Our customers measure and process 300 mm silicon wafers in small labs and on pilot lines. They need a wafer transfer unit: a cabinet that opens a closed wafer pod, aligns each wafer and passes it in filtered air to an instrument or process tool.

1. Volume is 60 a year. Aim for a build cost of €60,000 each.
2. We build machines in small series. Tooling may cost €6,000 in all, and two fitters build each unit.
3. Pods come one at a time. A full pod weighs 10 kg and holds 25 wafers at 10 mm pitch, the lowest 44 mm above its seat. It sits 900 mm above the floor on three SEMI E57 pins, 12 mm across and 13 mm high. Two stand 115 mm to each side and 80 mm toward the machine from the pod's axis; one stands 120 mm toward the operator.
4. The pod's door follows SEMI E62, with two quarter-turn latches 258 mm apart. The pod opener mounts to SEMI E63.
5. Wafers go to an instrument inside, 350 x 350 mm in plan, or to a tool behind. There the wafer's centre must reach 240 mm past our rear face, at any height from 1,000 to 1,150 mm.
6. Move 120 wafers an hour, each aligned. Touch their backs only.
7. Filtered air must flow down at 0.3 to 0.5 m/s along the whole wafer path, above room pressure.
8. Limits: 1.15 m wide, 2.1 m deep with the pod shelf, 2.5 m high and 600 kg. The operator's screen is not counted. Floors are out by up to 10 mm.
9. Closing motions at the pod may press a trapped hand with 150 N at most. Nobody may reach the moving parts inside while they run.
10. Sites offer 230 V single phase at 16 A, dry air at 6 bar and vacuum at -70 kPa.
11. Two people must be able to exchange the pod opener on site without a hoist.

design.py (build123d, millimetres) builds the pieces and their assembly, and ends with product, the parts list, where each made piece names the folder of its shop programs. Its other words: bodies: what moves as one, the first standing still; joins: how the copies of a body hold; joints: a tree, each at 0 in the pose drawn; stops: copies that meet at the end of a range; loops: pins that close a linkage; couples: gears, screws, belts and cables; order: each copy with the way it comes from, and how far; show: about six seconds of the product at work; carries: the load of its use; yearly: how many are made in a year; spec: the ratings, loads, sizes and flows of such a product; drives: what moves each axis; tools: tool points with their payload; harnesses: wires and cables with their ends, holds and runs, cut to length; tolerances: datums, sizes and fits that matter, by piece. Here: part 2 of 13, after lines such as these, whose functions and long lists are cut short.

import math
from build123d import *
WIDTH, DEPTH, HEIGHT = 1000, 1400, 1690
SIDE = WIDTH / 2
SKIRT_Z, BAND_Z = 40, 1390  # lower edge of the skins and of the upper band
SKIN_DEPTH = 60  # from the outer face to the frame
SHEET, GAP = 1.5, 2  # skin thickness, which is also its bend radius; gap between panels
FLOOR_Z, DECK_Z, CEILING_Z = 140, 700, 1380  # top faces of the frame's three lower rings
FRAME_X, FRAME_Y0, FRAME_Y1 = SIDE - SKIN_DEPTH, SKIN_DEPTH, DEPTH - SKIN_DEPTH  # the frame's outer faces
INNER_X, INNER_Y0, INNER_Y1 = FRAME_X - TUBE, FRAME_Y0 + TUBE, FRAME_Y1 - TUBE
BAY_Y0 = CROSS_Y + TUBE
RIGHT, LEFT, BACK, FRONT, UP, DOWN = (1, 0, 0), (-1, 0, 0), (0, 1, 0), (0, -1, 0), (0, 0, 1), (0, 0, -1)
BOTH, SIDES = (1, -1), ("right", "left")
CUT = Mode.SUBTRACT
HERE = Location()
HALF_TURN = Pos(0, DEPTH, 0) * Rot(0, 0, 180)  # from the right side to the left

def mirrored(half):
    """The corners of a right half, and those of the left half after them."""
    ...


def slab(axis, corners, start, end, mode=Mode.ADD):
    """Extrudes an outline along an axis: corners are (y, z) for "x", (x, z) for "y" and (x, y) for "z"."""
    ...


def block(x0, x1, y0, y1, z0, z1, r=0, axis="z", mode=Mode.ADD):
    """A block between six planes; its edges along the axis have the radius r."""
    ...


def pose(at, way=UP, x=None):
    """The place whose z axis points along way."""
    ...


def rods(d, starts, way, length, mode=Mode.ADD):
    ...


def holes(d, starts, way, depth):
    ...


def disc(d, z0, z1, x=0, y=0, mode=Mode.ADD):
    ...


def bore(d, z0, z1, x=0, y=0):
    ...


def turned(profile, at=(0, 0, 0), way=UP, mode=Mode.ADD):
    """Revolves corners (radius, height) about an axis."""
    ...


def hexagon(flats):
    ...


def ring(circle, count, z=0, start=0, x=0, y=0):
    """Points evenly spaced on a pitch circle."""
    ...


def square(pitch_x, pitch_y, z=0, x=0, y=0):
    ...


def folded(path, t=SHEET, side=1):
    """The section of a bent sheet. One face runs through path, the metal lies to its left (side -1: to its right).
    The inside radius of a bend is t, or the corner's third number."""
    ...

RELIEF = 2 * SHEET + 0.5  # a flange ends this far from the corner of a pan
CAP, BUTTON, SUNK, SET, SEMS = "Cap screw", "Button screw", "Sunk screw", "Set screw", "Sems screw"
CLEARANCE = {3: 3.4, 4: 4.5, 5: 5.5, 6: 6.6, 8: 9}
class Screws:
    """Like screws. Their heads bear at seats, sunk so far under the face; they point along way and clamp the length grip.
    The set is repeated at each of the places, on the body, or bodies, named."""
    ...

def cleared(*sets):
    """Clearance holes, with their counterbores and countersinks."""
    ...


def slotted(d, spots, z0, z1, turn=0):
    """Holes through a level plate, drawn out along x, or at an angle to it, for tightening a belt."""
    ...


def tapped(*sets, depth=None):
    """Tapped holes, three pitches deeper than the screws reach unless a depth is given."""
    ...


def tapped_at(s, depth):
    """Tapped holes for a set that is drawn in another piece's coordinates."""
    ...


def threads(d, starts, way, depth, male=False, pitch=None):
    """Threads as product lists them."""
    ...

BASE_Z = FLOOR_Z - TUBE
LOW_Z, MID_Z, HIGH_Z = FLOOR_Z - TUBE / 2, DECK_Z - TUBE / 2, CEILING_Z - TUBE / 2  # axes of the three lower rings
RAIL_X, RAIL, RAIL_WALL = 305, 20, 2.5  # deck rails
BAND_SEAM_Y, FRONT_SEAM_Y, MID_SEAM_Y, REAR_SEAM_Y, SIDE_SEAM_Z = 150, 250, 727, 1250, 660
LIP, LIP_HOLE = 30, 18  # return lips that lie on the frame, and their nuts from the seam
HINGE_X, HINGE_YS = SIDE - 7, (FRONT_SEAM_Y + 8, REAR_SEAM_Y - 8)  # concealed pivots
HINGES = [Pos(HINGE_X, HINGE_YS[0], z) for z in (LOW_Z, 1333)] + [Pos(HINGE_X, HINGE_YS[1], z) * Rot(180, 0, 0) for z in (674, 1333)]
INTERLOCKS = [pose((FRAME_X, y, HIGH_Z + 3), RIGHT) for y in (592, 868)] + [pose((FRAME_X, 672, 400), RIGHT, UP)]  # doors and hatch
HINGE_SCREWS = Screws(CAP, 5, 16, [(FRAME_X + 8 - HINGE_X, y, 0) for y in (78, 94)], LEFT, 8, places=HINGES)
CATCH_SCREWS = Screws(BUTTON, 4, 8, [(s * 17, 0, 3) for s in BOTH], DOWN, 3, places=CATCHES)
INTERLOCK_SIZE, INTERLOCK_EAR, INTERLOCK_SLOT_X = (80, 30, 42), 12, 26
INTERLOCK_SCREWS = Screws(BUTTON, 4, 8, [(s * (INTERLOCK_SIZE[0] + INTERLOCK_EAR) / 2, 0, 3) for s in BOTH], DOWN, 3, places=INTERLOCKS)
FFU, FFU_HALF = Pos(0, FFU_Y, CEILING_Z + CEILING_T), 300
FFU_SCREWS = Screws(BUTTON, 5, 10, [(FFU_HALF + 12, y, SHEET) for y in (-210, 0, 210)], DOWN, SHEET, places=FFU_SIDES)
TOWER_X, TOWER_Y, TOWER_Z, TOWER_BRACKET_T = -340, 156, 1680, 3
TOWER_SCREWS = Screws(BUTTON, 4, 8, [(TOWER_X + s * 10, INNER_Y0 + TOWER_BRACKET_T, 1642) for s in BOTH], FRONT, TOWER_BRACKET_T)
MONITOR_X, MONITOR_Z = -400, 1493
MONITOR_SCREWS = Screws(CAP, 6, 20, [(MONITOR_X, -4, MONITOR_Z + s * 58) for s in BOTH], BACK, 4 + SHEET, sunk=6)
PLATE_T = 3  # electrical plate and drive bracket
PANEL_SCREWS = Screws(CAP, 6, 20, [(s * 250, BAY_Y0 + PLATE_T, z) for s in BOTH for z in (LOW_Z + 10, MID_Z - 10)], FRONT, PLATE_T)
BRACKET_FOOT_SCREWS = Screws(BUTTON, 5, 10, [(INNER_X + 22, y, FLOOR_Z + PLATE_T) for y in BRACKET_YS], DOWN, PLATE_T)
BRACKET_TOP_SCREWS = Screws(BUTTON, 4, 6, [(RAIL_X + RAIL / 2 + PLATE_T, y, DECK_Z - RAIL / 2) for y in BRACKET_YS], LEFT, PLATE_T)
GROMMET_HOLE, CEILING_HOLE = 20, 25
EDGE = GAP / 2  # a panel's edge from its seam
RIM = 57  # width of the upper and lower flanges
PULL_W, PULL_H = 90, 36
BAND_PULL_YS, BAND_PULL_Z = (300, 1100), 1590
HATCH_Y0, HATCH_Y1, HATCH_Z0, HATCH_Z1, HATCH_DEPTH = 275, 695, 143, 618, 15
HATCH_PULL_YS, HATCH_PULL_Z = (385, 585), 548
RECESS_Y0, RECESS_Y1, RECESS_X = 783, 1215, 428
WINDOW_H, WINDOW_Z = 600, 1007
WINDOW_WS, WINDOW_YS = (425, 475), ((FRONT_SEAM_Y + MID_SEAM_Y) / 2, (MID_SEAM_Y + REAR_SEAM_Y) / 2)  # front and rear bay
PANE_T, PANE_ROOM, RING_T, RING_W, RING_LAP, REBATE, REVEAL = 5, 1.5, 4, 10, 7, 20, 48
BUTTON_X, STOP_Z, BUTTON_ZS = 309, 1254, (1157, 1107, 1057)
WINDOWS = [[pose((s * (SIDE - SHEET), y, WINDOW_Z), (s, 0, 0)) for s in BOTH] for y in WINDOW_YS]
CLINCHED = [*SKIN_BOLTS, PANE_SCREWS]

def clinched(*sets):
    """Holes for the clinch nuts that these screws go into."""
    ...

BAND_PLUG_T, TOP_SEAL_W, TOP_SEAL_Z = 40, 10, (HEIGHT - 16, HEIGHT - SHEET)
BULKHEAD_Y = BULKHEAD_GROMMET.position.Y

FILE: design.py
WELL_SEAL_L, TOP_SEAL_L = 675, FRAME_X
WELL_SEALS = [Pos(0, BULKHEAD_Y - WELL_SEAL_L / 2, 0) * Rot(0, 0, turn) for turn in (0, 180)]
TOP_SEALS = ([Pos(s * (FRAME_X + TOP_SEAL_W / 2), REAR_SEAM_Y - LIP - GAP - TOP_SEAL_L / 2, 0) for s in BOTH]
             + [Pos(s * TOP_SEAL_L / 2, FRAME_Y1 + TOP_SEAL_W / 2, 0) * Rot(0, 0, 90) for s in BOTH])


def make_band_plug():
    """Fills the hollow of a side band, and presses on the bulkhead's end."""
    with BuildPart() as plug:
        block(FRAME_X, SIDE - SHEET, -BAND_PLUG_T / 2, BAND_PLUG_T / 2, BAND_Z + EDGE + SHEET, HEIGHT - SHEET, 2, "y")
        block(FRAME_X, FRAME_X + TOP_SEAL_W, -BAND_PLUG_T, BAND_PLUG_T, *TOP_SEAL_Z, mode=CUT)  # passes the top seal
    return plug.part


def make_well_seal():
    """Lies on a ceiling tube, against the edge of the side band's lower flange."""
    back, nose, top = FRAME_X - 16, SIDE - RIM, CEILING_Z + 14
    with BuildPart() as seal:
        slab("y", [(back, CEILING_Z), (FRAME_X, CEILING_Z), (FRAME_X, BAND_Z), (nose, BAND_Z), (nose, top), (back, top)],
             -WELL_SEAL_L / 2, WELL_SEAL_L / 2)
    return seal.part


def make_top_seal():
    with BuildPart() as seal:
        block(-TOP_SEAL_W / 2, TOP_SEAL_W / 2, -TOP_SEAL_L / 2, TOP_SEAL_L / 2, *TOP_SEAL_Z)
    return seal.part


def make_window_ring(bay):
    """Deepens the rebate, so that the pane lies flush."""
    w, h = WINDOW_WS[bay] / 2, WINDOW_H / 2
    with BuildPart() as frame:
        block(-w - RING_W, w + RING_W, -h - RING_W, h + RING_W, -RING_T, 0, 3)
        block(-w, w, -h, h, -RING_T, 0, 1, mode=CUT)
    return frame.part


def reveals(bay, turns, span):
    return [at * Rot(0, 0, turn) * Pos(0, span / 2 - REBATE, -RING_T) for at in WINDOWS[bay] for turn in turns]


JAMB_HOLES = (245, 65, -115)
WINDOW_SILLS = [reveals(bay, (0, 180), WINDOW_H) for bay in (0, 1)]
WINDOW_JAMBS = [at for bay in (0, 1) for at in reveals(bay, (-90, 90), WINDOW_WS[bay])]


def make_reveal(half, drilled=()):
    """An angle: one leg is the pane's seat, the other lines the opening."""
    with BuildPart() as reveal:
        slab("x", folded([(REBATE + RING_LAP, 0), (0, 0), (0, -REVEAL)]), -half, half)
        if drilled:
            holes(5, [(x, 0, -12) for x in drilled], BACK, SHEET)
    return reveal.part


def make_window_sill(bay):
    return make_reveal(WINDOW_WS[bay] / 2 + RING_LAP)


def make_window_jamb(drilled=()):
    return make_reveal(WINDOW_H / 2 - REBATE, drilled)


def make_pane(bay):
    w, h = WINDOW_WS[bay] / 2 - PANE_ROOM, WINDOW_H / 2 - PANE_ROOM
    with BuildPart() as pane:
        block(-w, w, -h, h, -RING_T, PANE_T - RING_T, 3)
    return pane.part


HATCH = pose((SIDE, (HATCH_Y0 + HATCH_Y1) / 2, (HATCH_Z0 + HATCH_Z1) / 2), RIGHT)
HATCH_W, HATCH_H = (HATCH_Y1 - HATCH_Y0) / 2 - GAP, (HATCH_Z1 - HATCH_Z0) / 2 - GAP  # halves
LEDGES = [HATCH, HATCH * Rot(0, 0, 180)]
MAGNET_SCREWS = Screws(BUTTON, 4, 8, [(0, 16 - HATCH_H, -HATCH_DEPTH - 2 - SHEET)], UP, SHEET, "service door", LEDGES)


def make_hatch():
    with BuildPart() as hatch:
        slab("y", folded(mirrored([(HATCH_W, -HATCH_DEPTH), (HATCH_W, 0)])), RELIEF - HATCH_H, HATCH_H - RELIEF)
        slab("x", folded(mirrored([(HATCH_H, -HATCH_DEPTH), (HATCH_H, 0)])), RELIEF - HATCH_W, HATCH_W - RELIEF)
        with BuildSketch():
            with Locations(*[(y - HATCH.position.Y, HATCH_PULL_Z - HATCH.position.Z) for y in HATCH_PULL_YS]):
                RectangleRounded(PULL_W, PULL_H, 1)
        extrude(amount=-SHEET, mode=CUT)
    return hatch.part


def make_hatch_ledge():
    back, web = -HATCH_DEPTH - 2, SHEET - GAP - HATCH_H
    with BuildPart() as ledge:
        slab("x", folded([(-HATCH_H - 20, -SHEET), (web, -SHEET), (web, back), (28 - HATCH_H, back)], side=-1), -190, 190)
        cleared(MAGNET_SCREWS)
    return ledge.part


def make_hatch_magnet():
    with BuildPart() as magnet:
        disc(16, 0, HATCH_DEPTH + 2 - SHEET)
        bore(4, 0, 8)
    return magnet.part


def make_hinge_arm():
    """A gooseneck: the door's flange swings inside it, and stops on it at a right angle"""
    wall, stop, foot = FRAME_X - HINGE_X, SHEET - (SIDE - HINGE_X), HINGE_SCREWS.grip
    eye, neck, length = 5, (54, 68), 102
    with BuildPart() as arm:
        slab("z", [(stop, -eye, 5.2), (eye, -eye, eye), (eye, neck[1], 8), (wall + foot, neck[1], 4), (wall + foot, length), (wall, length),
                   (wall, neck[0]), (stop, neck[0], 4)], -HINGE_H / 2, HINGE_H / 2)
        bore(5, -HINGE_H / 2, HINGE_H / 2)
        cleared(HINGE_SCREWS)
    return arm.part


HINGE_H, EYE_T, EYE_BORE = 16, 4, 6.1
PIVOTS = [Pos(at.position + Vector(0, 0, HINGE_H / 2)) for at in HINGES]
HATCH_HINGE_Y, HATCH_HINGE_H = HATCH_Y0 + GAP + SIDE - HINGE_X, 10
HATCH_PIVOTS = [Pos(HINGE_X, HATCH_HINGE_Y, HATCH.position.Z - s * 160) for s in BOTH]


def make_hatch_hinge():
    """A gooseneck, welded into the door's corner. Two hold the hatch's front edge, and the lock its rear edge"""
    skin, flange = SIDE - HINGE_X - SHEET, FRONT_SEAM_Y + EDGE + SHEET - HATCH_HINGE_Y
    eye, sweep, back = 5, 13, 23
    with BuildPart() as hinge:
        slab("z", [(-skin, -eye, 5.2), (eye, -eye, eye), (eye, back, 8), (-back, back, 12), (-back, flange), (skin, flange, 3), (skin, -sweep),
                   (-sweep, -sweep, 5), (-sweep, sweep, 3.5), (-skin, sweep, 3.5)], -HATCH_HINGE_H, 0)
        bore(5, -HATCH_HINGE_H, 0)
    return hinge.part


def make_hinge_eye():
    edge, leg = SIDE - HINGE_X - SHEET, 20
    with BuildPart() as eye:
        slab("z", [(-leg, -edge), (edge, -edge, 3), (edge, leg), (-edge, leg), (-leg, edge)], 0, EYE_T)
        bore(EYE_BORE, 0, EYE_T)
    return eye.part


def make_shoulder_screw():
    with BuildPart() as screw:
        turned([(0, -8), (2.5, -8), (2.5, 0), (2.99, 0), (2.99, 5), (5, 5), (5, 9), (4.5, 9.5), (0, 9.5)])
        slab("z", hexagon(3), 7, 9.5, CUT)
    return screw.part


def make_door_catch():
    with BuildPart() as catch:
        block(-23, 23, -10, 10, 0, 3, 5)
        turned([(0, 0), (9, 0), (9, 46), (4, 46), (4, 52), (8, 52), (8, SKIN_DEPTH - SHEET), (0, SKIN_DEPTH - SHEET)])
        cleared(CATCH_SCREWS)
    return catch.part


def make_door_interlock():
    """Drawing the guard's tongue out of the slot forces both contacts open. While it has current, a solenoid holds the tongue;
    without, a spring frees it, so that an isolated machine can be opened."""
    long, wide, high = INTERLOCK_SIZE
    with BuildPart() as switch:
        block(-long / 2 - INTERLOCK_EAR, long / 2 + INTERLOCK_EAR, -wide / 2, wide / 2, 0, INTERLOCK_SCREWS.grip, 3)
        block(-long / 2, long / 2, -wide / 2, wide / 2, 0, high, 2)
        block(INTERLOCK_SLOT_X - 9, INTERLOCK_SLOT_X + 9, -3, 3, high - 20, high, 1, mode=CUT)
        cleared(INTERLOCK_SCREWS)
    return switch.part


INTERLOCK_TONGUES = [at * Pos(INTERLOCK_SLOT_X, 0, SKIN_DEPTH - SHEET) for at in INTERLOCKS]


def make_interlock_tongue():
    reach = SKIN_DEPTH - SHEET - INTERLOCK_SIZE[2] + 17.5
    with BuildPart() as tongue:
        block(-15, 15, -9, 9, -2, 0, 3)
        slab("y", mirrored([(6, -1), (6, -reach, 3)]), -1, 1)
        block(-3, 3, -1, 1, 4 - reach, 11 - reach, 1, "y", CUT)  # the cam and its lock catch here
    return tongue.part


BAND_PULLS = [turn * pose((SIDE, y, BAND_PULL_Z), RIGHT) for turn in (HERE, HALF_TURN) for y in BAND_PULL_YS[::-1]]
HATCH_PULLS = [pose((SIDE, y, HATCH_PULL_Z), RIGHT) for y in HATCH_PULL_YS]  # the same pulls shut the hatch's finger slots


def snap_in(wide, high, deep, wall, rim=2, proud=1, r=1.5):
    """A case that snaps into a panel's cut-out: a bezel before the wall, and two barbs behind it."""
    w, h = wide / 2 - 0.1, high / 2 - 0.1
    block(-w, w, -h, h, -deep, 0, r)
    block(-w - rim, w + rim, -h - rim, h + rim, 0, proud, r + rim / 2)
    slab("y", mirrored([(w + 0.7, -wall), (w - 0.5, -wall - 6)]), -h / 2, h / 2)


def make_band_pull():
    with BuildPart() as pull:
        snap_in(PULL_W, PULL_H, 16, SHEET)
        block(2 - PULL_W / 2, PULL_W / 2 - 2, 2 - PULL_H / 2, PULL_H / 2 - 2, -14, 1, 1.5, mode=CUT)
    return pull.part


def make_pressure_display():
    with BuildPart() as display:
        snap_in(PULL_W, PULL_H, 42, SHEET)
        block(2 - PULL_W / 2, PULL_W / 2 - 2, 2 - PULL_H / 2, PULL_H / 2 - 2, 0.5, 1, mode=CUT)
        rods(4, [(x, 0, -42) for x in (15, 30)], DOWN, 8)
    return display.part


# ======================================================================================================================
# Fan filter unit, from the middle of its seat
# ======================================================================================================================
FFU_H, FFU_IN = 302, FFU_HALF - SHEET
# The case's screws draw its four clamps down on the filter until its feet meet the ceiling plate: the gasket is squeezed by 30%, with 800 N
FILTER_T, FILTER_GASKET_T, FILTER_SQUEEZE, FILTER_GASKET_W, FILTER_GASKET_HALF = 66, 10, 3, 12, 294
FILTER_Z = FILTER_GASKET_T - FILTER_SQUEEZE
FILTER_H, FAN_BRIDGE_Z, FAN_DECK_Z, PREFILTER_Z = FILTER_Z + FILTER_T, 118, 266, 285
FFU_FOOT, FFU_FLANGE, FILTER_CLAMP_HALF, FAN_BRIDGE_HALF = 22, 20, 275, 130
IMPELLER_D, INLET_D, INLET_BRIM, INLET_R, INLET_H = 250, 170, 45, 22, 36
FAN_BRIDGE_T, FAN_BRIDGE_R, FAN_BRIDGE_FLANGE, FAN_BRIDGE_RIB, GUARD_SLOT, GUARD_BAR = 4, 6, 25, 35, 8, 3
FAN_BRIDGE_UNDER = FAN_BRIDGE_Z + SHEET - FAN_BRIDGE_T
FAN_SCREWS = Screws(CAP, 4, 14, ring(58, 4, FAN_BRIDGE_UNDER, 45), UP, FAN_BRIDGE_T, places=[FFU])
FAN_GROMMET = pose((FFU_HALF, 0, FAN_BRIDGE_Z + 17), RIGHT)
FAN_LEDGE_W, FAN_DECK_PITCH = 30, (560, 300)
FAN_DECK_HALF = 292  # clear of the case, with its flanges under the prefilter's frame
FAN_DECK_SCREWS = Screws(BUTTON, 5, 10, [(Rot(0, 0, 90 * k) * Pos(seat)).position for k in range(4)
                                         for seat in square(*FAN_DECK_PITCH, FAN_DECK_Z + SHEET)[:2]], DOWN, SHEET, places=[FFU])
CLINCHED.append(FAN_DECK_SCREWS)


def make_filter_case_wall(cabled=False):
    with BuildPart() as wall:
        slab("y", folded([(FFU_HALF + FFU_FOOT, 0), (FFU_IN, 0), (FFU_IN, FFU_H)], side=-1), -FFU_IN, FFU_HALF)
        block(FFU_IN - 1, FFU_HALF + FFU_FOOT + 1, FFU_IN - 2, FFU_HALF, 0, RELIEF, mode=CUT)
        cleared(FFU_SCREWS)
        if cabled:
            holes(GROMMET_HOLE, [FAN_GROMMET.position], LEFT, SHEET)
    return wall.part


def make_main_filter():
    with BuildPart() as cell:
        block(0.2 - FFU_IN, FFU_IN - 0.2, 0.2 - FFU_IN, FFU_IN - 0.2, FILTER_Z, FILTER_H)
        for z in (FILTER_Z, FILTER_H - 6):
            block(-276, 276, -276, 276, z, z + 6, mode=CUT)
    return cell.part


def make_filter_gasket():
    """At its free thickness: the filter's rim sinks into it."""
    outer, inner = FILTER_GASKET_HALF, FILTER_GASKET_HALF - FILTER_GASKET_W
    with BuildPart() as gasket:
        block(-outer, outer, -outer, outer, 0, FILTER_GASKET_T, 5)
        block(-inner, inner, -inner, inner, 0, FILTER_GASKET_T, 5, mode=CUT)
    return gasket.part


def make_filter_clamp():
    with BuildPart() as clamp:
        slab("y", folded([(FFU_IN - FFU_FLANGE, FILTER_H), (FFU_IN, FILTER_H), (FFU_IN, FILTER_H + FFU_FLANGE)]),
             -FILTER_CLAMP_HALF, FILTER_CLAMP_HALF)
    return clamp.part


def make_fan_bridge():
    """Carries the fan, and spreads its air over the filter. Its first mode, at 65 Hz, is 1.5 times the fan's top speed."""
    relief, top = FAN_BRIDGE_R + FAN_BRIDGE_T + 0.5, FAN_BRIDGE_UNDER + FAN_BRIDGE_T
    with BuildPart() as bridge:
        for axis, across, along, deep in (("y", FFU_IN, FAN_BRIDGE_HALF, FAN_BRIDGE_FLANGE), ("x", FAN_BRIDGE_HALF, FFU_IN, FAN_BRIDGE_RIB)):
            slab(axis, folded(mirrored([(across, top - deep), (across, top, FAN_BRIDGE_R)]), FAN_BRIDGE_T),
                 relief - along, along - relief)
        cleared(FAN_SCREWS)
        tie_holes("Fan bridge", FAN_BRIDGE_T)
    return bridge.part


def make_fan_ledge():
    toe, gap = FFU_IN - FAN_LEDGE_W, 0.5
    with BuildPart() as ledge:
        slab("y", folded([(toe, FAN_DECK_Z), (FFU_IN, FAN_DECK_Z), (FFU_IN, FAN_DECK_Z - FFU_FLANGE)], side=-1), gap - FFU_IN, toe - gap)
        clinched(FAN_DECK_SCREWS)
    return ledge.part


def make_fan_deck():
    """Screwed to its ledges, so that the fan goes in after the case is coated, and comes out for service."""
    with BuildPart() as deck:
        for axis in "xy":
            slab(axis, folded(mirrored([(FAN_DECK_HALF, PREFILTER_Z), (FAN_DECK_HALF, FAN_DECK_Z)]), side=-1),
                 RELIEF - FAN_DECK_HALF, FAN_DECK_HALF - RELIEF)
        with BuildSketch(Plane.XY.offset(FAN_DECK_Z)):  # finger guard over the inlet
            for r in range(INLET_D // 2 + INLET_R + 6, 20, -GUARD_SLOT - GUARD_BAR):
                Circle(r)
                Circle(r - GUARD_SLOT, mode=CUT)
            for turn in (0, 60, 120):
                Rectangle(IMPELLER_D, GUARD_BAR + 1, rotation=turn, mode=CUT)
        extrude(amount=SHEET, mode=CUT)
        cleared(FAN_DECK_SCREWS)
    return deck.part


def make_inlet_cone():
    with BuildPart() as cone:
        turned(folded([(INLET_D / 2 + INLET_BRIM, 0), (INLET_D / 2, 0, INLET_R), (INLET_D / 2, -INLET_H)]))
    return cone.part


def make_fan_motor():
    with BuildPart() as motor:
        turned([(0, 0), (46, 0), (46, 30), (36, 30), (36, 62), (0, 62)], (0, 0, FAN_BRIDGE_Z + SHEET))
        tapped(FAN_SCREWS, depth=11)
    return motor.part


def make_impeller():
    rim, eye = IMPELLER_D / 2, INLET_D / 2 + 4
    with BuildPart() as impeller:
        with BuildSketch(Plane.XY.offset(7)):  # seven backward blades
            with PolarLocations(105, 7):
                Rectangle(2.5, 52, rotation=30)
        extrude(amount=64)
        turned([(0, 32), (36.05, 32), (36.05, 0), (46, 0), (46, 5), (rim, 5), (rim, 8), (46, 8), (46, 40, 8), (0, 40)])
        turned(folded([(rim, 70), (eye, 70, 6), (eye, 85)], 2.5, -1))
    return impeller.part


def make_prefilter():
    with BuildPart() as mat:
        block(0.2 - FFU_IN, FFU_IN - 0.2, 0.2 - FFU_IN, FFU_IN - 0.2, PREFILTER_Z, FFU_H)
    return mat.part


# ======================================================================================================================
# Light tower, monitor and buttons
# ======================================================================================================================
TOWER = Pos(TOWER_X, TOWER_Y, TOWER_Z)
TOWER_D, POLE_D, POLE_H, TIER = 50, 25, 262, 63
TIERS = [TOWER * Pos(0, 0, POLE_H + k * TIER) for k in range(1, 6)]


def make_tower_bracket():
    with BuildPart() as bracket:
        slab("x", folded([(TOWER_Y + 24, TOWER_Z), (INNER_Y0, TOWER_Z), (INNER_Y0, TOWER_Z - 48)], TOWER_BRACKET_T), TOWER_X - 19, TOWER_X + 24)
        bore(20.5, TOWER_Z - TOWER_BRACKET_T, TOWER_Z, TOWER_X, TOWER_Y)
        cleared(TOWER_SCREWS)
    return bracket.part


def make_tower_pole():
    top = POLE_H + TIER
    with BuildPart() as pole:
        turned([(7, -4), (0, -4), (0, -14), (10, -14), (10, 0), (16, 0), (16, 5), (POLE_D / 2, 5), (POLE_D / 2, POLE_H), (TOWER_D / 2, POLE_H, 4),
                (TOWER_D / 2, top), (0, top), (0, POLE_H), (7, POLE_H)])
    return pole.part


def make_tower_tier(high):
    with BuildPart() as tier:
        turned([(0, 0), (TOWER_D / 2, 0, 0.8), (TOWER_D / 2, high, 0.8), (0, high)])
    return tier.part


SWING_LENGTH, SWING_ANGLE, SWING_W, SWING_H, SWING_OFFSET = 228, 200.5, 44, 54, 51
SCREEN_W, SCREEN_H, SCREEN_T, PICTURE_W, PICTURE_H = 420, 347, 40, 338, 270  # 17 inch, 5:4
TILT_OFFSET, TILT_Z, VESA_OFFSET = 65, 31, 45
BEZEL_T, GLASS_T, GLASS_MARGIN, GLASS_ROOM = 1.5, 2.5, 4, 1.5  # the glass is bonded behind the bezel
WALL_PIVOT = Pos(MONITOR_X, -SWING_OFFSET, MONITOR_Z - 3)
SWING = WALL_PIVOT * Rot(0, 0, SWING_ANGLE)
SWIVEL = Pos((SWING * Pos(SWING_LENGTH, 0, 0)).position)
TILT = SWIVEL * Pos(0, -TILT_OFFSET, TILT_Z)
VESA_SCREWS = Screws(BUTTON, 4, 10, [(x, 4 - VESA_OFFSET, z) for x, z, _ in square(100, 100)], FRONT, 4, "monitor", [TILT])  # VESA 100


def make_arm_wall_plate():
    seat = WALL_PIVOT.position.Z
    with BuildPart() as plate:
        block(MONITOR_X - 23, MONITOR_X + 23, -10, 0, MONITOR_Z - 72, MONITOR_Z + 72, 20, "y")
        slab("z", [(MONITOR_X - 20, -5), (MONITOR_X - 20, -SWING_OFFSET - 20, 20), (MONITOR_X + 20, -SWING_OFFSET - 20, 20), (MONITOR_X + 20, -5)],
             seat - 40, seat)
        slab("x", [(-10, seat - 41), (-45, seat - 8, 30), (-80, seat - 8), (-80, seat - 41)], MONITOR_X - 21, MONITOR_X + 21, CUT)
        turned([(0, 0), (7, 0), (7, SWING_H - 4), (10, SWING_H - 4), (10, SWING_H + 1, 1), (0, SWING_H + 1)], WALL_PIVOT.position)
        cleared(MONITOR_SCREWS)
    return plate.part


def make_swing_arm():
    r = SWING_W / 2
    with BuildPart() as arm:
        block(-r, SWING_LENGTH + r, -r, r, 0, SWING_H, r)
        block(30, SWING_LENGTH - 30, 4 - r, r - 4, 0, SWING_H - 5, 6, mode=CUT)  # cable channel
        holes(14.06, [(0, 0, 0), (SWING_LENGTH, 0, 0)], UP, SWING_H)
        bore(22, SWING_H - 4, SWING_H)
    return arm.part


def make_arm_swivel():
    with BuildPart() as swivel:
        turned([(0, -4), (11, -4), (11, 0), (7, 0), (7, SWING_H), (17, SWING_H), (17, SWING_H + 38, 4), (0, SWING_H + 38)])
        slab("x", [(0, SWING_H + 3), (0, SWING_H + 28), (-45, SWING_H + 28, 20), (-TILT_OFFSET - 15, TILT_Z + 10, 10),
                   (-TILT_OFFSET - 15, TILT_Z - 15, 14),
                   (-TILT_OFFSET + 15, TILT_Z - 15, 14), (-32, SWING_H + 3, 6)], -10, 10)
        holes(10.06, [(-10, -TILT_OFFSET, TILT_Z)], RIGHT, 20)
    return swivel.part


def make_arm_tilt_plate():
    with BuildPart() as plate:
        block(-58, 58, -VESA_OFFSET, 4 - VESA_OFFSET, -58, 58, 8, "y")
        for s in BOTH:
            slab("x", [(2 - VESA_OFFSET, -15), (15, -15, 15), (15, 15, 15), (2 - VESA_OFFSET, 15)], s * 10, s * 16)
        rods(10, [(-18, 0, 0)], RIGHT, 36)
        cleared(VESA_SCREWS)
    return plate.part


def make_monitor():
    face = -VESA_OFFSET - SCREEN_T
    with BuildPart() as monitor:
        block(-SCREEN_W / 2, SCREEN_W / 2, face, face + 6, -SCREEN_H / 2, SCREEN_H / 2, 3, "y")
        block(12 - SCREEN_W / 2, SCREEN_W / 2 - 12, face + 6, face + 32, 12 - SCREEN_H / 2, SCREEN_H / 2 - 12, 3, "y")
        block(-140, 140, face + 32, -VESA_OFFSET, -100, 100, 6, "y")
        for margin, front in ((0, 0), (GLASS_MARGIN + GLASS_ROOM, BEZEL_T)):
            w, h = PICTURE_W / 2 + margin, PICTURE_H / 2 + margin
            block(-w, w, face + front, face + BEZEL_T + GLASS_T, -h, h, mode=CUT)
        tapped(VESA_SCREWS, depth=8)
    return monitor.part


def make_monitor_screen():
    w, h = PICTURE_W / 2 + GLASS_MARGIN, PICTURE_H / 2 + GLASS_MARGIN
    with BuildPart() as screen:
        block(-w, w, BEZEL_T, BEZEL_T + GLASS_T, -h, h)
    return screen.part


STOP = pose((BUTTON_X, 0, STOP_Z), FRONT)
BUTTONS = [pose((BUTTON_X, 0, z), FRONT) for z in BUTTON_ZS]
STOP_TRAVEL, BUTTON_TRAVEL = 4, 2


def make_stop_guard():
    with BuildPart() as guard:
        turned([(11.15, 0), (38, 0, 3), (38, 36), (35, 36), (35, 2), (11.15, 2)])
        block(-19, 19, -40, 40, 12, 45, 4, "y", CUT)
    return guard.part


def make_stop_switch():
    with BuildPart() as switch:
        turned([(0, -45), (10, -45), (10, -12), (11, -12), (11, 2), (15, 2), (15, 14), (6.05, 14), (6.05, 10), (8.05, 10), (8.05, 7 - STOP_TRAVEL),
                (0, 7 - STOP_TRAVEL)])
    return switch.part


def make_stop_mushroom():
    with BuildPart() as head:
        turned([(0, 7), (8, 7), (8, 10), (6, 10), (6, 20), (18, 20), (18, 31, 5), (0, 32)])
    return head.part


def make_button_switch():
    with BuildPart() as switch:
        block(-15, 15, -15, 15, 0, 7, 5)
        turned([(0, -40), (10, -40), (10, -12), (11, -12), (11, 0), (0, 0)])
        block(-10.1, 10.1, -10.1, 10.1, 1, 7, 3, mode=CUT)
        turned([(0, 1), (4.05, 1), (4.05, -3), (6.05, -3), (6.05, -6 - BUTTON_TRAVEL), (0, -6 - BUTTON_TRAVEL)], mode=CUT)
    return switch.part


def make_button_cap():
    with BuildPart() as cap:
        block(-10, 10, -10, 10, 4, 8, 3)
        turned([(0, -6), (6, -6), (6, -3), (4, -3), (4, 4), (0, 4)])
    return cap.part


# ======================================================================================================================
# Utility recess: each unit's z points out of the recess's back wall, its x to the rear
# ======================================================================================================================
def on_wall(y, z):
    return pose((RECESS_X, y, z), RIGHT)


AIR_Z, AIR_OFFSET = 298, 44  # the air line's height, and its distance from the wall
BAY_FAN, ISOLATOR, INLET, REGULATOR = on_wall(948, 472), on_wall(1120, 556), on_wall(987, 201), on_wall(1152, AIR_Z)
GAUGES = [on_wall(y, 384) for y in (1026, 1096)]
UNIONS = [on_wall(y, AIR_Z) for y in (1028, 1098)]
BAY_FAN_SCREWS = Screws(BUTTON, 4, 10, square(105, 105), DOWN, SHEET, places=[BAY_FAN])
REGULATOR_SCREWS = Screws(BUTTON, 5, 10, [(s * 17, 26, -SHEET) for s in BOTH], UP, SHEET, places=[REGULATOR])


def make_utility_tray():
    back, front = RECESS_X - SHEET, SIDE - SHEET
    y0, y1, z0, z1 = RECESS_Y0 - SHEET, RECESS_Y1 + SHEET, HATCH_Z0 - SHEET, HATCH_Z1 + SHEET
    with BuildPart() as tray:
        slab("z", folded([(front, y0), (back, y0), (back, y1), (front, y1)], side=-1), z0 + RELIEF, z1 - RELIEF)
        slab("y", folded([(front, z0), (back, z0), (back, z1), (front, z1)], side=-1), y0 + RELIEF, y1 - RELIEF)
        for d, places in ((22.3, [ISOLATOR]), (32.3, [INLET]), (20.3, UNIONS), (4.5, BAY_FAN_SCREWS.places), (5.5, REGULATOR_SCREWS.places)):
            holes(d, [(back, at.position.Y, at.position.Z) for at in places], RIGHT, SHEET)
        with Locations(*GAUGES):
            Box(34, 30, 2 * SHEET, mode=CUT)
        with BuildSketch(Plane(BAY_FAN)):  # the fan's grille
            for r in range(58, 15, -8):
                Circle(r)
                Circle(r - 5, mode=CUT)
            for turn in (45, 135):
                Rectangle(120, 4, rotation=turn, mode=CUT)
        extrude(amount=-SHEET, mode=CUT)
    return tray.part


BAY_FAN_SIDE, BAY_FAN_T, FAN_STRUT = 120, 25, 3
# The fan's struts lie on the grille, and it blows outward: air goes from the robot's bay past the switchgear to the room, never back
BAY_FAN_SEAT = BAY_FAN * pose((0, 0, -SHEET), DOWN)


def fan_frame(side, back, front):
    """An axial fan's frame; four struts at its back carry the motor."""
    half, hub = side / 2, round(0.18 * side)
    block(-half, half, -half, half, back, front, side / 20)
    bore(side - 4, back, front)
    block(1 - half, half - 1, -3, 3, back, back + FAN_STRUT)
    block(-3, 3, 1 - half, half - 1, back, back + FAN_STRUT)
    turned([(0, back), (hub - 1, back), (hub - 1, back + FAN_STRUT), (hub - 4, back + FAN_STRUT), (hub - 4, front - 6), (0, front - 6)])


def make_bay_fan():
    with BuildPart() as fan:
        fan_frame(BAY_FAN_SIDE, 0, BAY_FAN_T)
        holes(BAY_FAN_SCREWS.d, BAY_FAN_SCREWS.seats, UP, 12)
    return fan.part


def make_fan_rotor(side, thick):
    hub, tip, high = round(0.18 * side), side / 2 - 5, thick - 5
    with BuildPart() as rotor:
        with Locations(*[Rot(0, 0, k * 360 / 7) * Pos((tip + 0.75 * hub) / 2, 0, high / 2) * Rot(35, 0, 0) for k in range(7)]):
            Box(tip - 0.75 * hub, 1.3 * high, 1.2)
        disc(2 * hub, 0, high)
        bore(2 * (hub - 4 + PLAY), 0, thick - 6 - FAN_STRUT)
    return rotor.part


def make_pressure_switch():
    with BuildPart() as switch:
        snap_in(34, 30, 30, SHEET, 3, 4)
        block(-11, 11, -7, 7, 3, 4, mode=CUT)  # the display
        disc(10, -40, -30)
        bore(4, -40, -28)
    return switch.part


def make_isolator():
    with BuildPart() as switch:
        turned([(0, -50), (10, -50), (10, -12), (11, -12), (11, 0), (27, 0), (27, 26, 2), (24, 26), (24, 16), (4.05, 16), (4.05, 8), (6.05, 8),
                (6.05, 4), (0, 4)])
    return switch.part


def make_isolator_handle():
    with BuildPart() as handle:
        turned([(0, 4), (6, 4), (6, 8), (4, 8), (4, 16), (13, 16), (13, 20), (0, 20)])
        block(-5, 5, -14, 21, 19, 32, 4)
    return handle.part


def make_power_inlet():
    with BuildPart() as inlet:
        turned([(0, -14), (16, -14), (16, 0), (25, 0), (25, 4), (19, 4), (19, 8), (21, 8), (21, 18), (18, 18), (18, 34), (16, 35), (16, 52),
                (13.5, 54),
                (13.5, 70, 2), (6, 70), (6, 60), (0, 60)])
    return inlet.part


def make_bulkhead_elbow():
    with BuildPart() as union:
        slab("z", hexagon(27), 0, 8)
        turned([(0, -24), (7.5, -24), (7.5, -14), (10, -14), (10, 8), (13, 8), (13, 28), (9, 30), (9, AIR_OFFSET + 12, 3), (0, AIR_OFFSET + 12)])
        turned([(0, 0), (7.5, 0), (7.5, 19), (5.5, 19), (5.5, 21), (7, 21), (7, 23), (0, 23)], (0, 0, AIR_OFFSET), RIGHT)
        bore(6, -24, AIR_OFFSET + 2)
        bore(8, -24, -10)
        holes(8, [(0, 0, AIR_OFFSET)], RIGHT, 23)
    return union.part


TEES = [at * pose((0, 0, -24), DOWN, BACK) for at in UNIONS]
TEE_OUTLET, TEE_BRANCH = Pos(0, 0, 32), pose((20, 0, 10), RIGHT)


def make_air_tee():
    with BuildPart() as tee:
        turned([(0, -14), (4, -14), (4, 0), (7.5, 0), (7.5, TEE_OUTLET.position.Z, 1), (0, TEE_OUTLET.position.Z)])
        rods(10, [TEE_BRANCH.position], LEFT, 16)
        holes(6, [TEE_OUTLET.position], DOWN, 46)
        holes(8, [TEE_OUTLET.position], DOWN, 16)
        holes(4, [TEE_BRANCH.position], LEFT, 20)
    return tee.part


def beaded(z, s):
    """The spigot that the regulator's knob or bowl snaps over."""
    return [(14, z), (14, z + 5 * s), (14.6, z + 5 * s), (13, z + 9 * s), (0, z + 9 * s)]


AIR_INLET_X, G_QUARTER = 42, (13.16, 1.337)  # G1/4: diameter and pitch
AIR_OUTLET = (-26, 0, AIR_OFFSET)
AIR_LINK = REGULATOR * pose(AIR_OUTLET, LEFT)


def make_regulator():
    with BuildPart() as body:
        block(-26, 26, -28, 22, AIR_OFFSET - 26, AIR_OFFSET + 26, 8, "y")
        turned([(0, 22), (23, 22), (21, 32), (21, 38), *beaded(38, 1)], (0, 0, AIR_OFFSET), BACK)
        turned([(0, -28), *beaded(-28, -1)], (0, 0, AIR_OFFSET), BACK)
        block(-26, 26, 12, 38, 0, 8, 6)  # wall bracket
        block(-12, 12, 14, 30, 8, AIR_OFFSET - 15)
        block(-15, 15, -22, 14, AIR_OFFSET + 26, AIR_OFFSET + 38, 3)  # gauge
        bore(24, AIR_OFFSET + 37, AIR_OFFSET + 38, y=-2)
        turned([(0, 26), (9.5, 26), (9.5, 32), (8, 32), (8, AIR_INLET_X + 9, 3), (0, AIR_INLET_X + 9)], (0, 0, AIR_OFFSET), RIGHT)
        disc(15, AIR_OFFSET, AIR_OFFSET + 24, AIR_INLET_X)  # G1/4 push-in elbow for 8 tube; its mouth looks out of the recess
        bore(8, AIR_OFFSET + 8, AIR_OFFSET + 24, AIR_INLET_X)
        bore(6, AIR_OFFSET, AIR_OFFSET + 8, AIR_INLET_X)
        holes(7, [AIR_OUTLET], RIGHT, AIR_INLET_X + 30)
        holes(G_QUARTER[0], [AIR_OUTLET], RIGHT, 10)
        tapped(REGULATOR_SCREWS, depth=9)
    return body.part


def make_air_link():
    """A stem adaptor: it screws into the regulator's outlet, and plugs into the bulkhead elbow."""
    with BuildPart() as link:
        slab("z", hexagon(17), 0, 4)
        disc(G_QUARTER[0], -7, 0)
        disc(8, 4, 20)
        bore(6, -7, 20)
    return link.part


REGULATOR_AXIS = REGULATOR * pose((0, 0, AIR_OFFSET), BACK)


def make_regulator_knob():
    with BuildPart() as knob:
        turned([*beaded(38, 1)[::-1], (18.5, 38), (17.5, 74, 3), (0, 74)])
    return knob.part


def make_regulator_bowl():
    with BuildPart() as bowl:
        turned([*beaded(-28, -1)[::-1], (25, -28), (25, -42), (23.5, -42), (23.5, -112, 8), (8, -114), (8, -130), (0, -130)])
    return bowl.part


# ======================================================================================================================
# Electrical plate and drive bracket
# ======================================================================================================================
PANEL_Y, DIN_HALF, DIN_H = BAY_Y0 + PLATE_T, 262.5, 7.5
DIN_ZS, DUCT_ZS, DUCT_W, DUCT_H, DUCT_PITCH = (520, 320), (620, 420, 220), 30, 60, 25
POWER_LANE, SIGNAL_LANE = 14, 36  # heights over the rail at which wires enter the units and lie in the ducts
ABOVE, BELOW = -1, 1


def on_panel(x, z, lift=0):
    return pose((x, PANEL_Y + lift, z), BACK)


DIN_RAILS, DUCTS, COMPUTER = [on_panel(0, z) for z in DIN_ZS], [on_panel(0, z) for z in DUCT_ZS], on_panel(-75, 135)
DIN_SCREWS = Screws(BUTTON, 4, 6, [(x, 0, 1) for x in (-250, 0, 250)], DOWN, 1, places=DIN_RAILS)
DUCT_SCREWS = Screws(BUTTON, 4, 6, [(x, 0, 2) for x in (-230, 230)], DOWN, 2, places=DUCTS)
COMPUTER_SCREWS = Screws(BUTTON, 4, 6, square(216, 80, 3.5), DOWN, 3.5, places=[COMPUTER])
# Width and height of a socket's mouth
MOUTHS = {"RJ45": (13.7, 13.2), "USB-C": (8.6, 2.8), "barrel": (6, 6), "M12 17": (12, 12), "Micro-Fit 2x6": (19.2, 7.2),
          "Mini-Fit 2x3": (14, 9.8), "pluggable 5.08 6": (31, 15)}

COMPUTER_SOCKETS = {"supply": ("barrel", pose((100, -40, 40), RIGHT)), "monitor": ("USB-C", pose((100, -10, 40), RIGHT)),
                    "link": ("RJ45", pose((-100, -30, 35), LEFT)), "host": ("RJ45", pose((-100, 10, 35), LEFT))}


def mouths(sockets):
    for kind, at in sockets.values():
        with Locations(at):
            Box(*MOUTHS[kind], 2, align=(Align.CENTER, Align.CENTER, Align.MAX), mode=CUT)


def make_electrical_plate():
    with BuildPart() as plate:
        slab("z", folded(mirrored([(305, BAY_Y0 + 20), (305, BAY_Y0)]), PLATE_T, -1), BASE_Z + 8, MID_Z + 8)
        for screw_set in (DIN_SCREWS, DUCT_SCREWS, COMPUTER_SCREWS):
            tapped_at(screw_set, PLATE_T)
        cleared(PANEL_SCREWS)
        tie_holes("Electrical plate", PLATE_T)
    return plate.part


def make_din_rail():
    with BuildPart() as rail:
        slab("x", mirrored([(13.5, 0), (13.5, DIN_H - 1), (17.5, DIN_H - 1), (17.5, DIN_H), (12.5, DIN_H), (12.5, 1)]), -DIN_HALF, DIN_HALF)
        cleared(DIN_SCREWS)
    return rail.part


def make_wiring_duct():
    w, h = DUCT_W / 2, DUCT_H
    with BuildPart() as duct:
        slab("x", mirrored([(w, 0), (w, h - 3), (w + 0.6, h - 3), (w, h), (w - 1.5, h), (w - 1.5, 2)]), -DIN_HALF, DIN_HALF)
        with Locations((0, 0, 10)):
            with GridLocations(DUCT_PITCH, 1, 21, 1):
                Box(15, 2 * DUCT_W, h, align=(Align.CENTER, Align.CENTER, Align.MIN), mode=CUT)
        cleared(DUCT_SCREWS)
    return duct.part


def make_duct_cover():
    w, h = DUCT_W / 2, DUCT_H
    with BuildPart() as cover:
        slab("x", mirrored([(w + 0.7, h), (w + 0.7, h - 3), (w + 0.1, h - 3), (w + 0.8, h - 6), (w + 2, h - 6), (w + 2, h + 1.5, 1)]),
             -DIN_HALF, DIN_HALF)
    return cover.part


class RailUnit:
    """A case that snaps on a 35 top-hat rail (EN 60715), at xs in a row of the plate.
    Each group of terminals: its side, its x, its lane, how many stand in a tier, their pitch, and the number of tiers."""

    def __init__(self, size, row, xs, sockets=None, **terminals):
        (self.wide, self.high, self.deep), self.sockets, self.terminals = size, sockets or {}, terminals
        self.places = [on_panel(x, DIN_ZS[row], DIN_H) for x in xs]

    def entries(self, name):
        side, x, lane, count, pitch, tiers = (*self.terminals[name], 1)[:6]
        return [(x + (k - (count - 1) / 2) * pitch, side * self.high / 2, lane + 7 * (tier - (tiers - 1) / 2))
                for tier in range(tiers) for k in range(count)]


MAINS_FILTER = RailUnit((45, 100, 80), 0, [225], line=(ABOVE, 0, POWER_LANE, 3, 8), load=(BELOW, 0, POWER_LANE, 4, 8))
BREAKER = RailUnit((36, 85, 70), 0, [175, 125], line=(BELOW, 0, POWER_LANE, 2, 18), load=(ABOVE, 0, POWER_LANE, 2, 18))
CONTACTOR = RailUnit((45, 78, 88), 0, [50, 0], top=(ABOVE, 0, POWER_LANE, 3, 10), foot=(BELOW, 0, POWER_LANE, 3, 10),
                     coil=(BELOW, 0, SIGNAL_LANE, 4, 8))
SAFETY_RELAY = RailUnit((45, 100, 115), 0, [-87.5], all=(BELOW, 12.5, SIGNAL_LANE, 4, 5, 4), tool=(BELOW, -12.5, SIGNAL_LANE, 4, 5, 2))
POWER_SUPPLY = RailUnit((82, 118, 122), 0, [-175], line=(BELOW, 0, POWER_LANE, 3, 6), load=(ABOVE, 0, POWER_LANE, 2, 8))
TERMINAL_ROW = RailUnit((120, 60, 50), 1, [187.5], earth=(ABOVE, 37.5, POWER_LANE, 5, 5), control=(ABOVE, 12.5, POWER_LANE, 4, 5),
                        switched=(ABOVE, -37.5, POWER_LANE, 2, 5), fan=(BELOW, 12.5, POWER_LANE, 3, 5), drives=(BELOW, -37.5, POWER_LANE, 3, 5))
FUSE_ROW = RailUnit((150, 70, 64), 1, [37.5], supply=(ABOVE, 62.5, POWER_LANE, 4, 6), switched=(ABOVE, -12.5, POWER_LANE, 1, 6),
                    safety=(ABOVE, -62.5, SIGNAL_LANE, 4, 5, 2), port=(BELOW, 37.5, POWER_LANE, 4, 6), drives=(BELOW, 12.5, POWER_LANE, 3, 6),
                    stepper=(BELOW, -62.5, POWER_LANE, 2, 6), small=(BELOW, -37.5, SIGNAL_LANE, 4, 5, 2))
STEPPER_DRIVER = RailUnit((25, 100, 80), 1, [-75], supply=(BELOW, 0, POWER_LANE, 2, 5), steps=(ABOVE, 0, SIGNAL_LANE, 4, 3.5),
                          motor=(ABOVE, 0, POWER_LANE, 4, 5))
CONTROLLER = RailUnit((150, 100, 80), 1, [-175], {name: ("RJ45", Pos(x, 0, 80)) for name, x in (("link", -50), ("drives", 50))},
                      supply=(ABOVE, 50, SIGNAL_LANE, 4, 3.5, 2), aligner=(ABOVE, -50, POWER_LANE, 4, 3.5), tool=(ABOVE, 0, SIGNAL_LANE, 4, 3.5),
                      buttons=(BELOW, 50, SIGNAL_LANE, 4, 3.5, 2), roof=(BELOW, 25, SIGNAL_LANE, 4, 3.5, 3), port=(BELOW, 0, SIGNAL_LANE, 3, 3.5),
                      valves=(BELOW, -25, SIGNAL_LANE, 4, 3.5, 4), gauges=(BELOW, -50, SIGNAL_LANE, 3, 3.5, 2))


def make_din_unit(u):
    edge, step = u.high / 2, 0.7 * u.deep
    with BuildPart() as unit:
        slab("x", mirrored([(17.55, 0), (17.55, -1.05), (16.9, -1.05), (17.8, -4), (edge, -4), (edge, step), (0.6 * edge, step),
                            (0.6 * edge, u.deep)]), -u.wide / 2, u.wide / 2)
        for name, (side, *_) in u.terminals.items():
            holes(3, u.entries(name), (0, -side, 0), 8)
            holes(3, sorted({(x, side * (edge - 5), step) for x, _, _ in u.entries(name)}), DOWN, 3)  # clamp screws
        mouths(u.sockets)
    return unit.part


def make_computer():
    with BuildPart() as computer:
        block(-115, 115, -50, 50, 0, COMPUTER_SCREWS.grip, 4)
        block(-100, 100, -60, 60, 0, 60, 3)
        with Locations((0, 0, 60)):
            with GridLocations(14, 1, 13, 1):
                Box(8, 120, 16, mode=CUT)
        mouths(COMPUTER_SOCKETS)
        cleared(COMPUTER_SCREWS)
    return computer.part


BRACKET_X0, BRACKET_X1, BRACKET_STEP_Z, BRACKET_Y0, BRACKET_Y1 = RAIL_X + RAIL / 2, INNER_X - PLATE_T, 360, 245, 573
SERVO_DRIVES = [pose((BRACKET_X0, y, 520), LEFT) for y in (285, 340, 395, 450)]  # lift, shoulder, elbow, wrist
VALVES = pose((INNER_X, 420, 270), RIGHT)
DRIVE_SCREWS = Screws(BUTTON, 4, 8, [(0, s * 79, 4) for s in BOTH], DOWN, 4, places=SERVO_DRIVES)
VALVE_SCREWS = Screws(CAP, 4, 25, [(s * 68, 0, 22) for s in BOTH], DOWN, 22, places=[VALVES])
DRIVE_SOCKETS = {"supply": ("pluggable 5.08 6", pose((0, -73, 40), FRONT, UP)), "in": ("RJ45", pose((0, 73, 60), BACK)),
                 "out": ("RJ45", pose((0, 73, 110), BACK)), "motor": ("Mini-Fit 2x3", pose((0, -73, 85), FRONT, UP)),
                 "encoder": ("Micro-Fit 2x6", pose((0, -73, 120), FRONT, UP))}
VALVE_SOCKETS = {"coils": ("M12 17", pose((75, 19, 11), RIGHT))}
VALVE_INLETS = [pose((75, y, 11), RIGHT) for y in (-9, -22)]  # vacuum, air
VALVE_OUTLETS = [[pose((16 * k, -30, z), FRONT) for z in (6, 16)][:1 + (k < 2)] for k in range(-3, 4)]
VACUUM_STATIONS = ("pad", "blade", "chuck")
AIR_STATIONS = ("latch", "mapper", "slide", "hook")  # two coils each: without current their spools stay where they are
STATIONS = (*AIR_STATIONS, *VACUUM_STATIONS)
DUMP_VALVE = VALVES * Pos(*tuple(VALVE_INLETS[1].position)[:2], 0)
DUMP_INLET, DUMP_COIL = pose((62, 0, 11), RIGHT), pose((46, -8, 44), RIGHT)
DUMP_SCREWS = Screws(CAP, 4, 25, [(x, -16, 22) for x in (11, 55)], DOWN, 22, places=[DUMP_VALVE])


def make_drive_bracket():
    path = [(BRACKET_X0, DECK_Z - 3), (BRACKET_X0, BRACKET_STEP_Z), (BRACKET_X1, BRACKET_STEP_Z), (BRACKET_X1, FLOOR_Z), (INNER_X + 36, FLOOR_Z)]
    with BuildPart() as bracket:
        slab("y", folded(path, PLATE_T), BRACKET_Y0, BRACKET_Y1)
        cleared(BRACKET_FOOT_SCREWS, BRACKET_TOP_SCREWS)
        for screw_set in (DRIVE_SCREWS, VALVE_SCREWS, DUMP_SCREWS):
            tapped_at(screw_set, PLATE_T)
        tie_holes("Drive bracket", PLATE_T)
    return bracket.part


def make_servo_drive(deep):
    with BuildPart() as drive:
        block(-20, 20, -84, 84, 0, 4, 2)
        block(-20, 20, -73, 73, 4, deep, 2)
        block(-14, 14, 45, 60, deep - 1, deep, mode=CUT)  # display
        with Locations(*[(20, 0, z) for z in range(15, 100, 10)]):  # heat sink
            Box(14, 146, 6, mode=CUT)
        mouths(DRIVE_SOCKETS)
        cleared(DRIVE_SCREWS)
    return drive.part


def make_valve_manifold():
    with BuildPart() as manifold:
        block(-75, 75, -30, 30, 0, 22, 2)
        with Locations((0, 6, 37)):
            with GridLocations(16, 1, 7, 1):
                Box(15, 80, 30)
        for station in VACUUM_STATIONS:  # its vacuum switch
            x = VALVE_OUTLETS[STATIONS.index(station)][0].position.X
            block(x - 5, x + 5, 30, 54, 3, 19, 1, "y")
        turned([(0, 0), (6.5, 0), (6.5, 24, 2), (0, 24)], (-75, 0, 11), LEFT)  # the exhaust's silencer and filter
        holes(4, [at.position for station in VALVE_OUTLETS for at in station], BACK, 10)
        holes(8, [at.position for at in VALVE_INLETS], LEFT, 16)
        mouths(VALVE_SOCKETS)
        cleared(VALVE_SCREWS)
    return manifold.part


def make_dump_valve():
    """Its stem plugs into the manifold's air inlet. When the contactors drop, its spring shuts the supply and vents the air drives."""
    long, _, axis = DUMP_INLET.position
    with BuildPart() as valve:
        block(4, long, -22, 7, 0, DUMP_SCREWS.grip, 2)
        block(20, DUMP_COIL.position.X, -19, 3, DUMP_SCREWS.grip, 54, 2)  # solenoid
        rods(8, [(4, 0, axis)], LEFT, 18)
        turned([(0, 0), (6, 0), (6, 12, 2), (0, 12)], (33, -22, axis), FRONT)  # silencer
        holes(8, [DUMP_INLET.position], LEFT, 16)
        holes(5, [DUMP_INLET.position], LEFT, long + 14)
        cleared(DUMP_SCREWS)
    return valve.part


# ======================================================================================================================
# Bought drive parts, at catalogue sizes
# ======================================================================================================================
FLAT = 0.5  # depth of the flat that a set screw bears on
PLAY, TIGHT, K5 = 0.05, 0.02, 0.005  # running fit, press fit, and a shaft in its ball bearing
BELT_PITCH, BELT_LAND, BELT_BACK, BELT_TOOTH = 3, 0.38, 0.8, 1.15  # HTD 3M


def flat(d, z0, z1):
    """The flat on a shaft's +x side."""
    block(d / 2 - FLAT, d, -d, d, z0, z1, mode=CUT)


def set_screws(d, hub_r, z, body, places):
    """An M3 set screw on that flat."""
    top = d / 2 - FLAT + 3
    return Screws(SET, 3, 3, [(top, 0, z)], LEFT, 0, body, places, hub_r - top)


def pulley_set_screw(b, which, d, body, at):
    return set_screws(d, b.radii[which] + 1.5, b.high / 2, body, [at])


class Motor:
    """Its face lies on z = 0 and its shaft points up. With a flange its holes are clear, else tapped."""

    def __init__(self, name, side, length, pilot, pitch, screw, shaft, reach, flange=0, deep=4.5):
        self.name, self.side, self.length, self.pilot, self.pitch = name, side, length, pilot, pitch
        self.screw, self.shaft, self.reach, self.flange, self.deep = screw, shaft, reach, flange, deep
        self.threads = [] if flange else threads(screw, square(pitch, pitch), DOWN, deep)
        self.sockets = [pose((0, -side / 2 - 4, z), FRONT) for z in (6 - length, -0.55 * length)[:2 if flange else 1]]

    def screws(self, at, length, wall=0, *body):
        seats = [(at * Pos(p)).position for p in square(self.pitch, self.pitch, wall or -self.flange)]
        return Screws(CAP, self.screw, length, seats, tuple(at.z_axis.direction * (-1 if wall else 1)), wall or self.flange, *body)


def motor_slots(m, at, z0, z1, turn=0):
    slotted(m.pilot + 0.2, [at.position], z0, z1, turn)
    slotted(CLEARANCE[m.screw], [(at * Pos(p)).position for p in square(m.pitch, m.pitch)], z0, z1, turn)


def make_motor(m):
    half = m.side / 2
    with BuildPart() as case:
        slab("z", mirrored([(half - 3, -half), (half, 3 - half), (half, half - 3), (half - 3, half)]), -m.length, 0)
        disc(m.pilot, 0, 2)
        bore(m.shaft + PLAY, -15, 2)
        for x, y, _ in square(m.side, m.side) if m.flange else ():  # room for the screws' heads
            room = half - m.pitch / 2 + 0.95 * m.screw
            block(x - room, x + room, y - room, y + room, -m.length, -m.flange, m.screw, mode=CUT)
        holes(CLEARANCE[m.screw] if m.flange else m.screw, square(m.pitch, m.pitch), DOWN, m.flange or m.deep)
        for _, y, z in (at.position for at in m.sockets):
            block(-0.17 * m.side, 0.17 * m.side, y, 0, z - 4, z + 4)
    return case.part


def make_motor_shaft(m):
    with BuildPart() as shaft:
        disc(m.shaft, -15, m.reach)
        flat(m.shaft, max(m.reach - 16, 4), m.reach)
    return shaft.part


ENCODER = "self-powered multi-turn absolute encoder"  # serial, on one pair; it counts turns while the machine is off
SERVO_400 = Motor("AC servo motor 60 flange, 0.4 kW, 3000 rpm, brake, keyed shaft 14, " + ENCODER, 60, 136, 50, 49.5, 5, 14, 30, 7.5)
SERVO_100 = Motor("AC servo motor 40 flange, 0.1 kW, 3000 rpm, D shaft 8, " + ENCODER, 40, 82, 30, 32.5, 4, 8, 25, 5)
SERVO_30 = Motor("flat brushless servo motor 42 flange, 24 V 30 W, 3000 rpm, " + ENCODER, 42.3, 21, 22, 31, 3, 5, 14, deep=6)
STEPPER_17 = Motor("NEMA stepper motor 17 with side socket, 42 x 40, D shaft 5, 0.42 N m, 1.7 A", 42.3, 40, 22, 31, 3, 5, 24)
STEPPER_23 = Motor("NEMA stepper motor 23 with 24 V brake, 56 x 96, D shaft 8, 1.2 N m, 2.8 A", 56.4, 96, 38.1, 47.1, 4, 8, 24, 5)
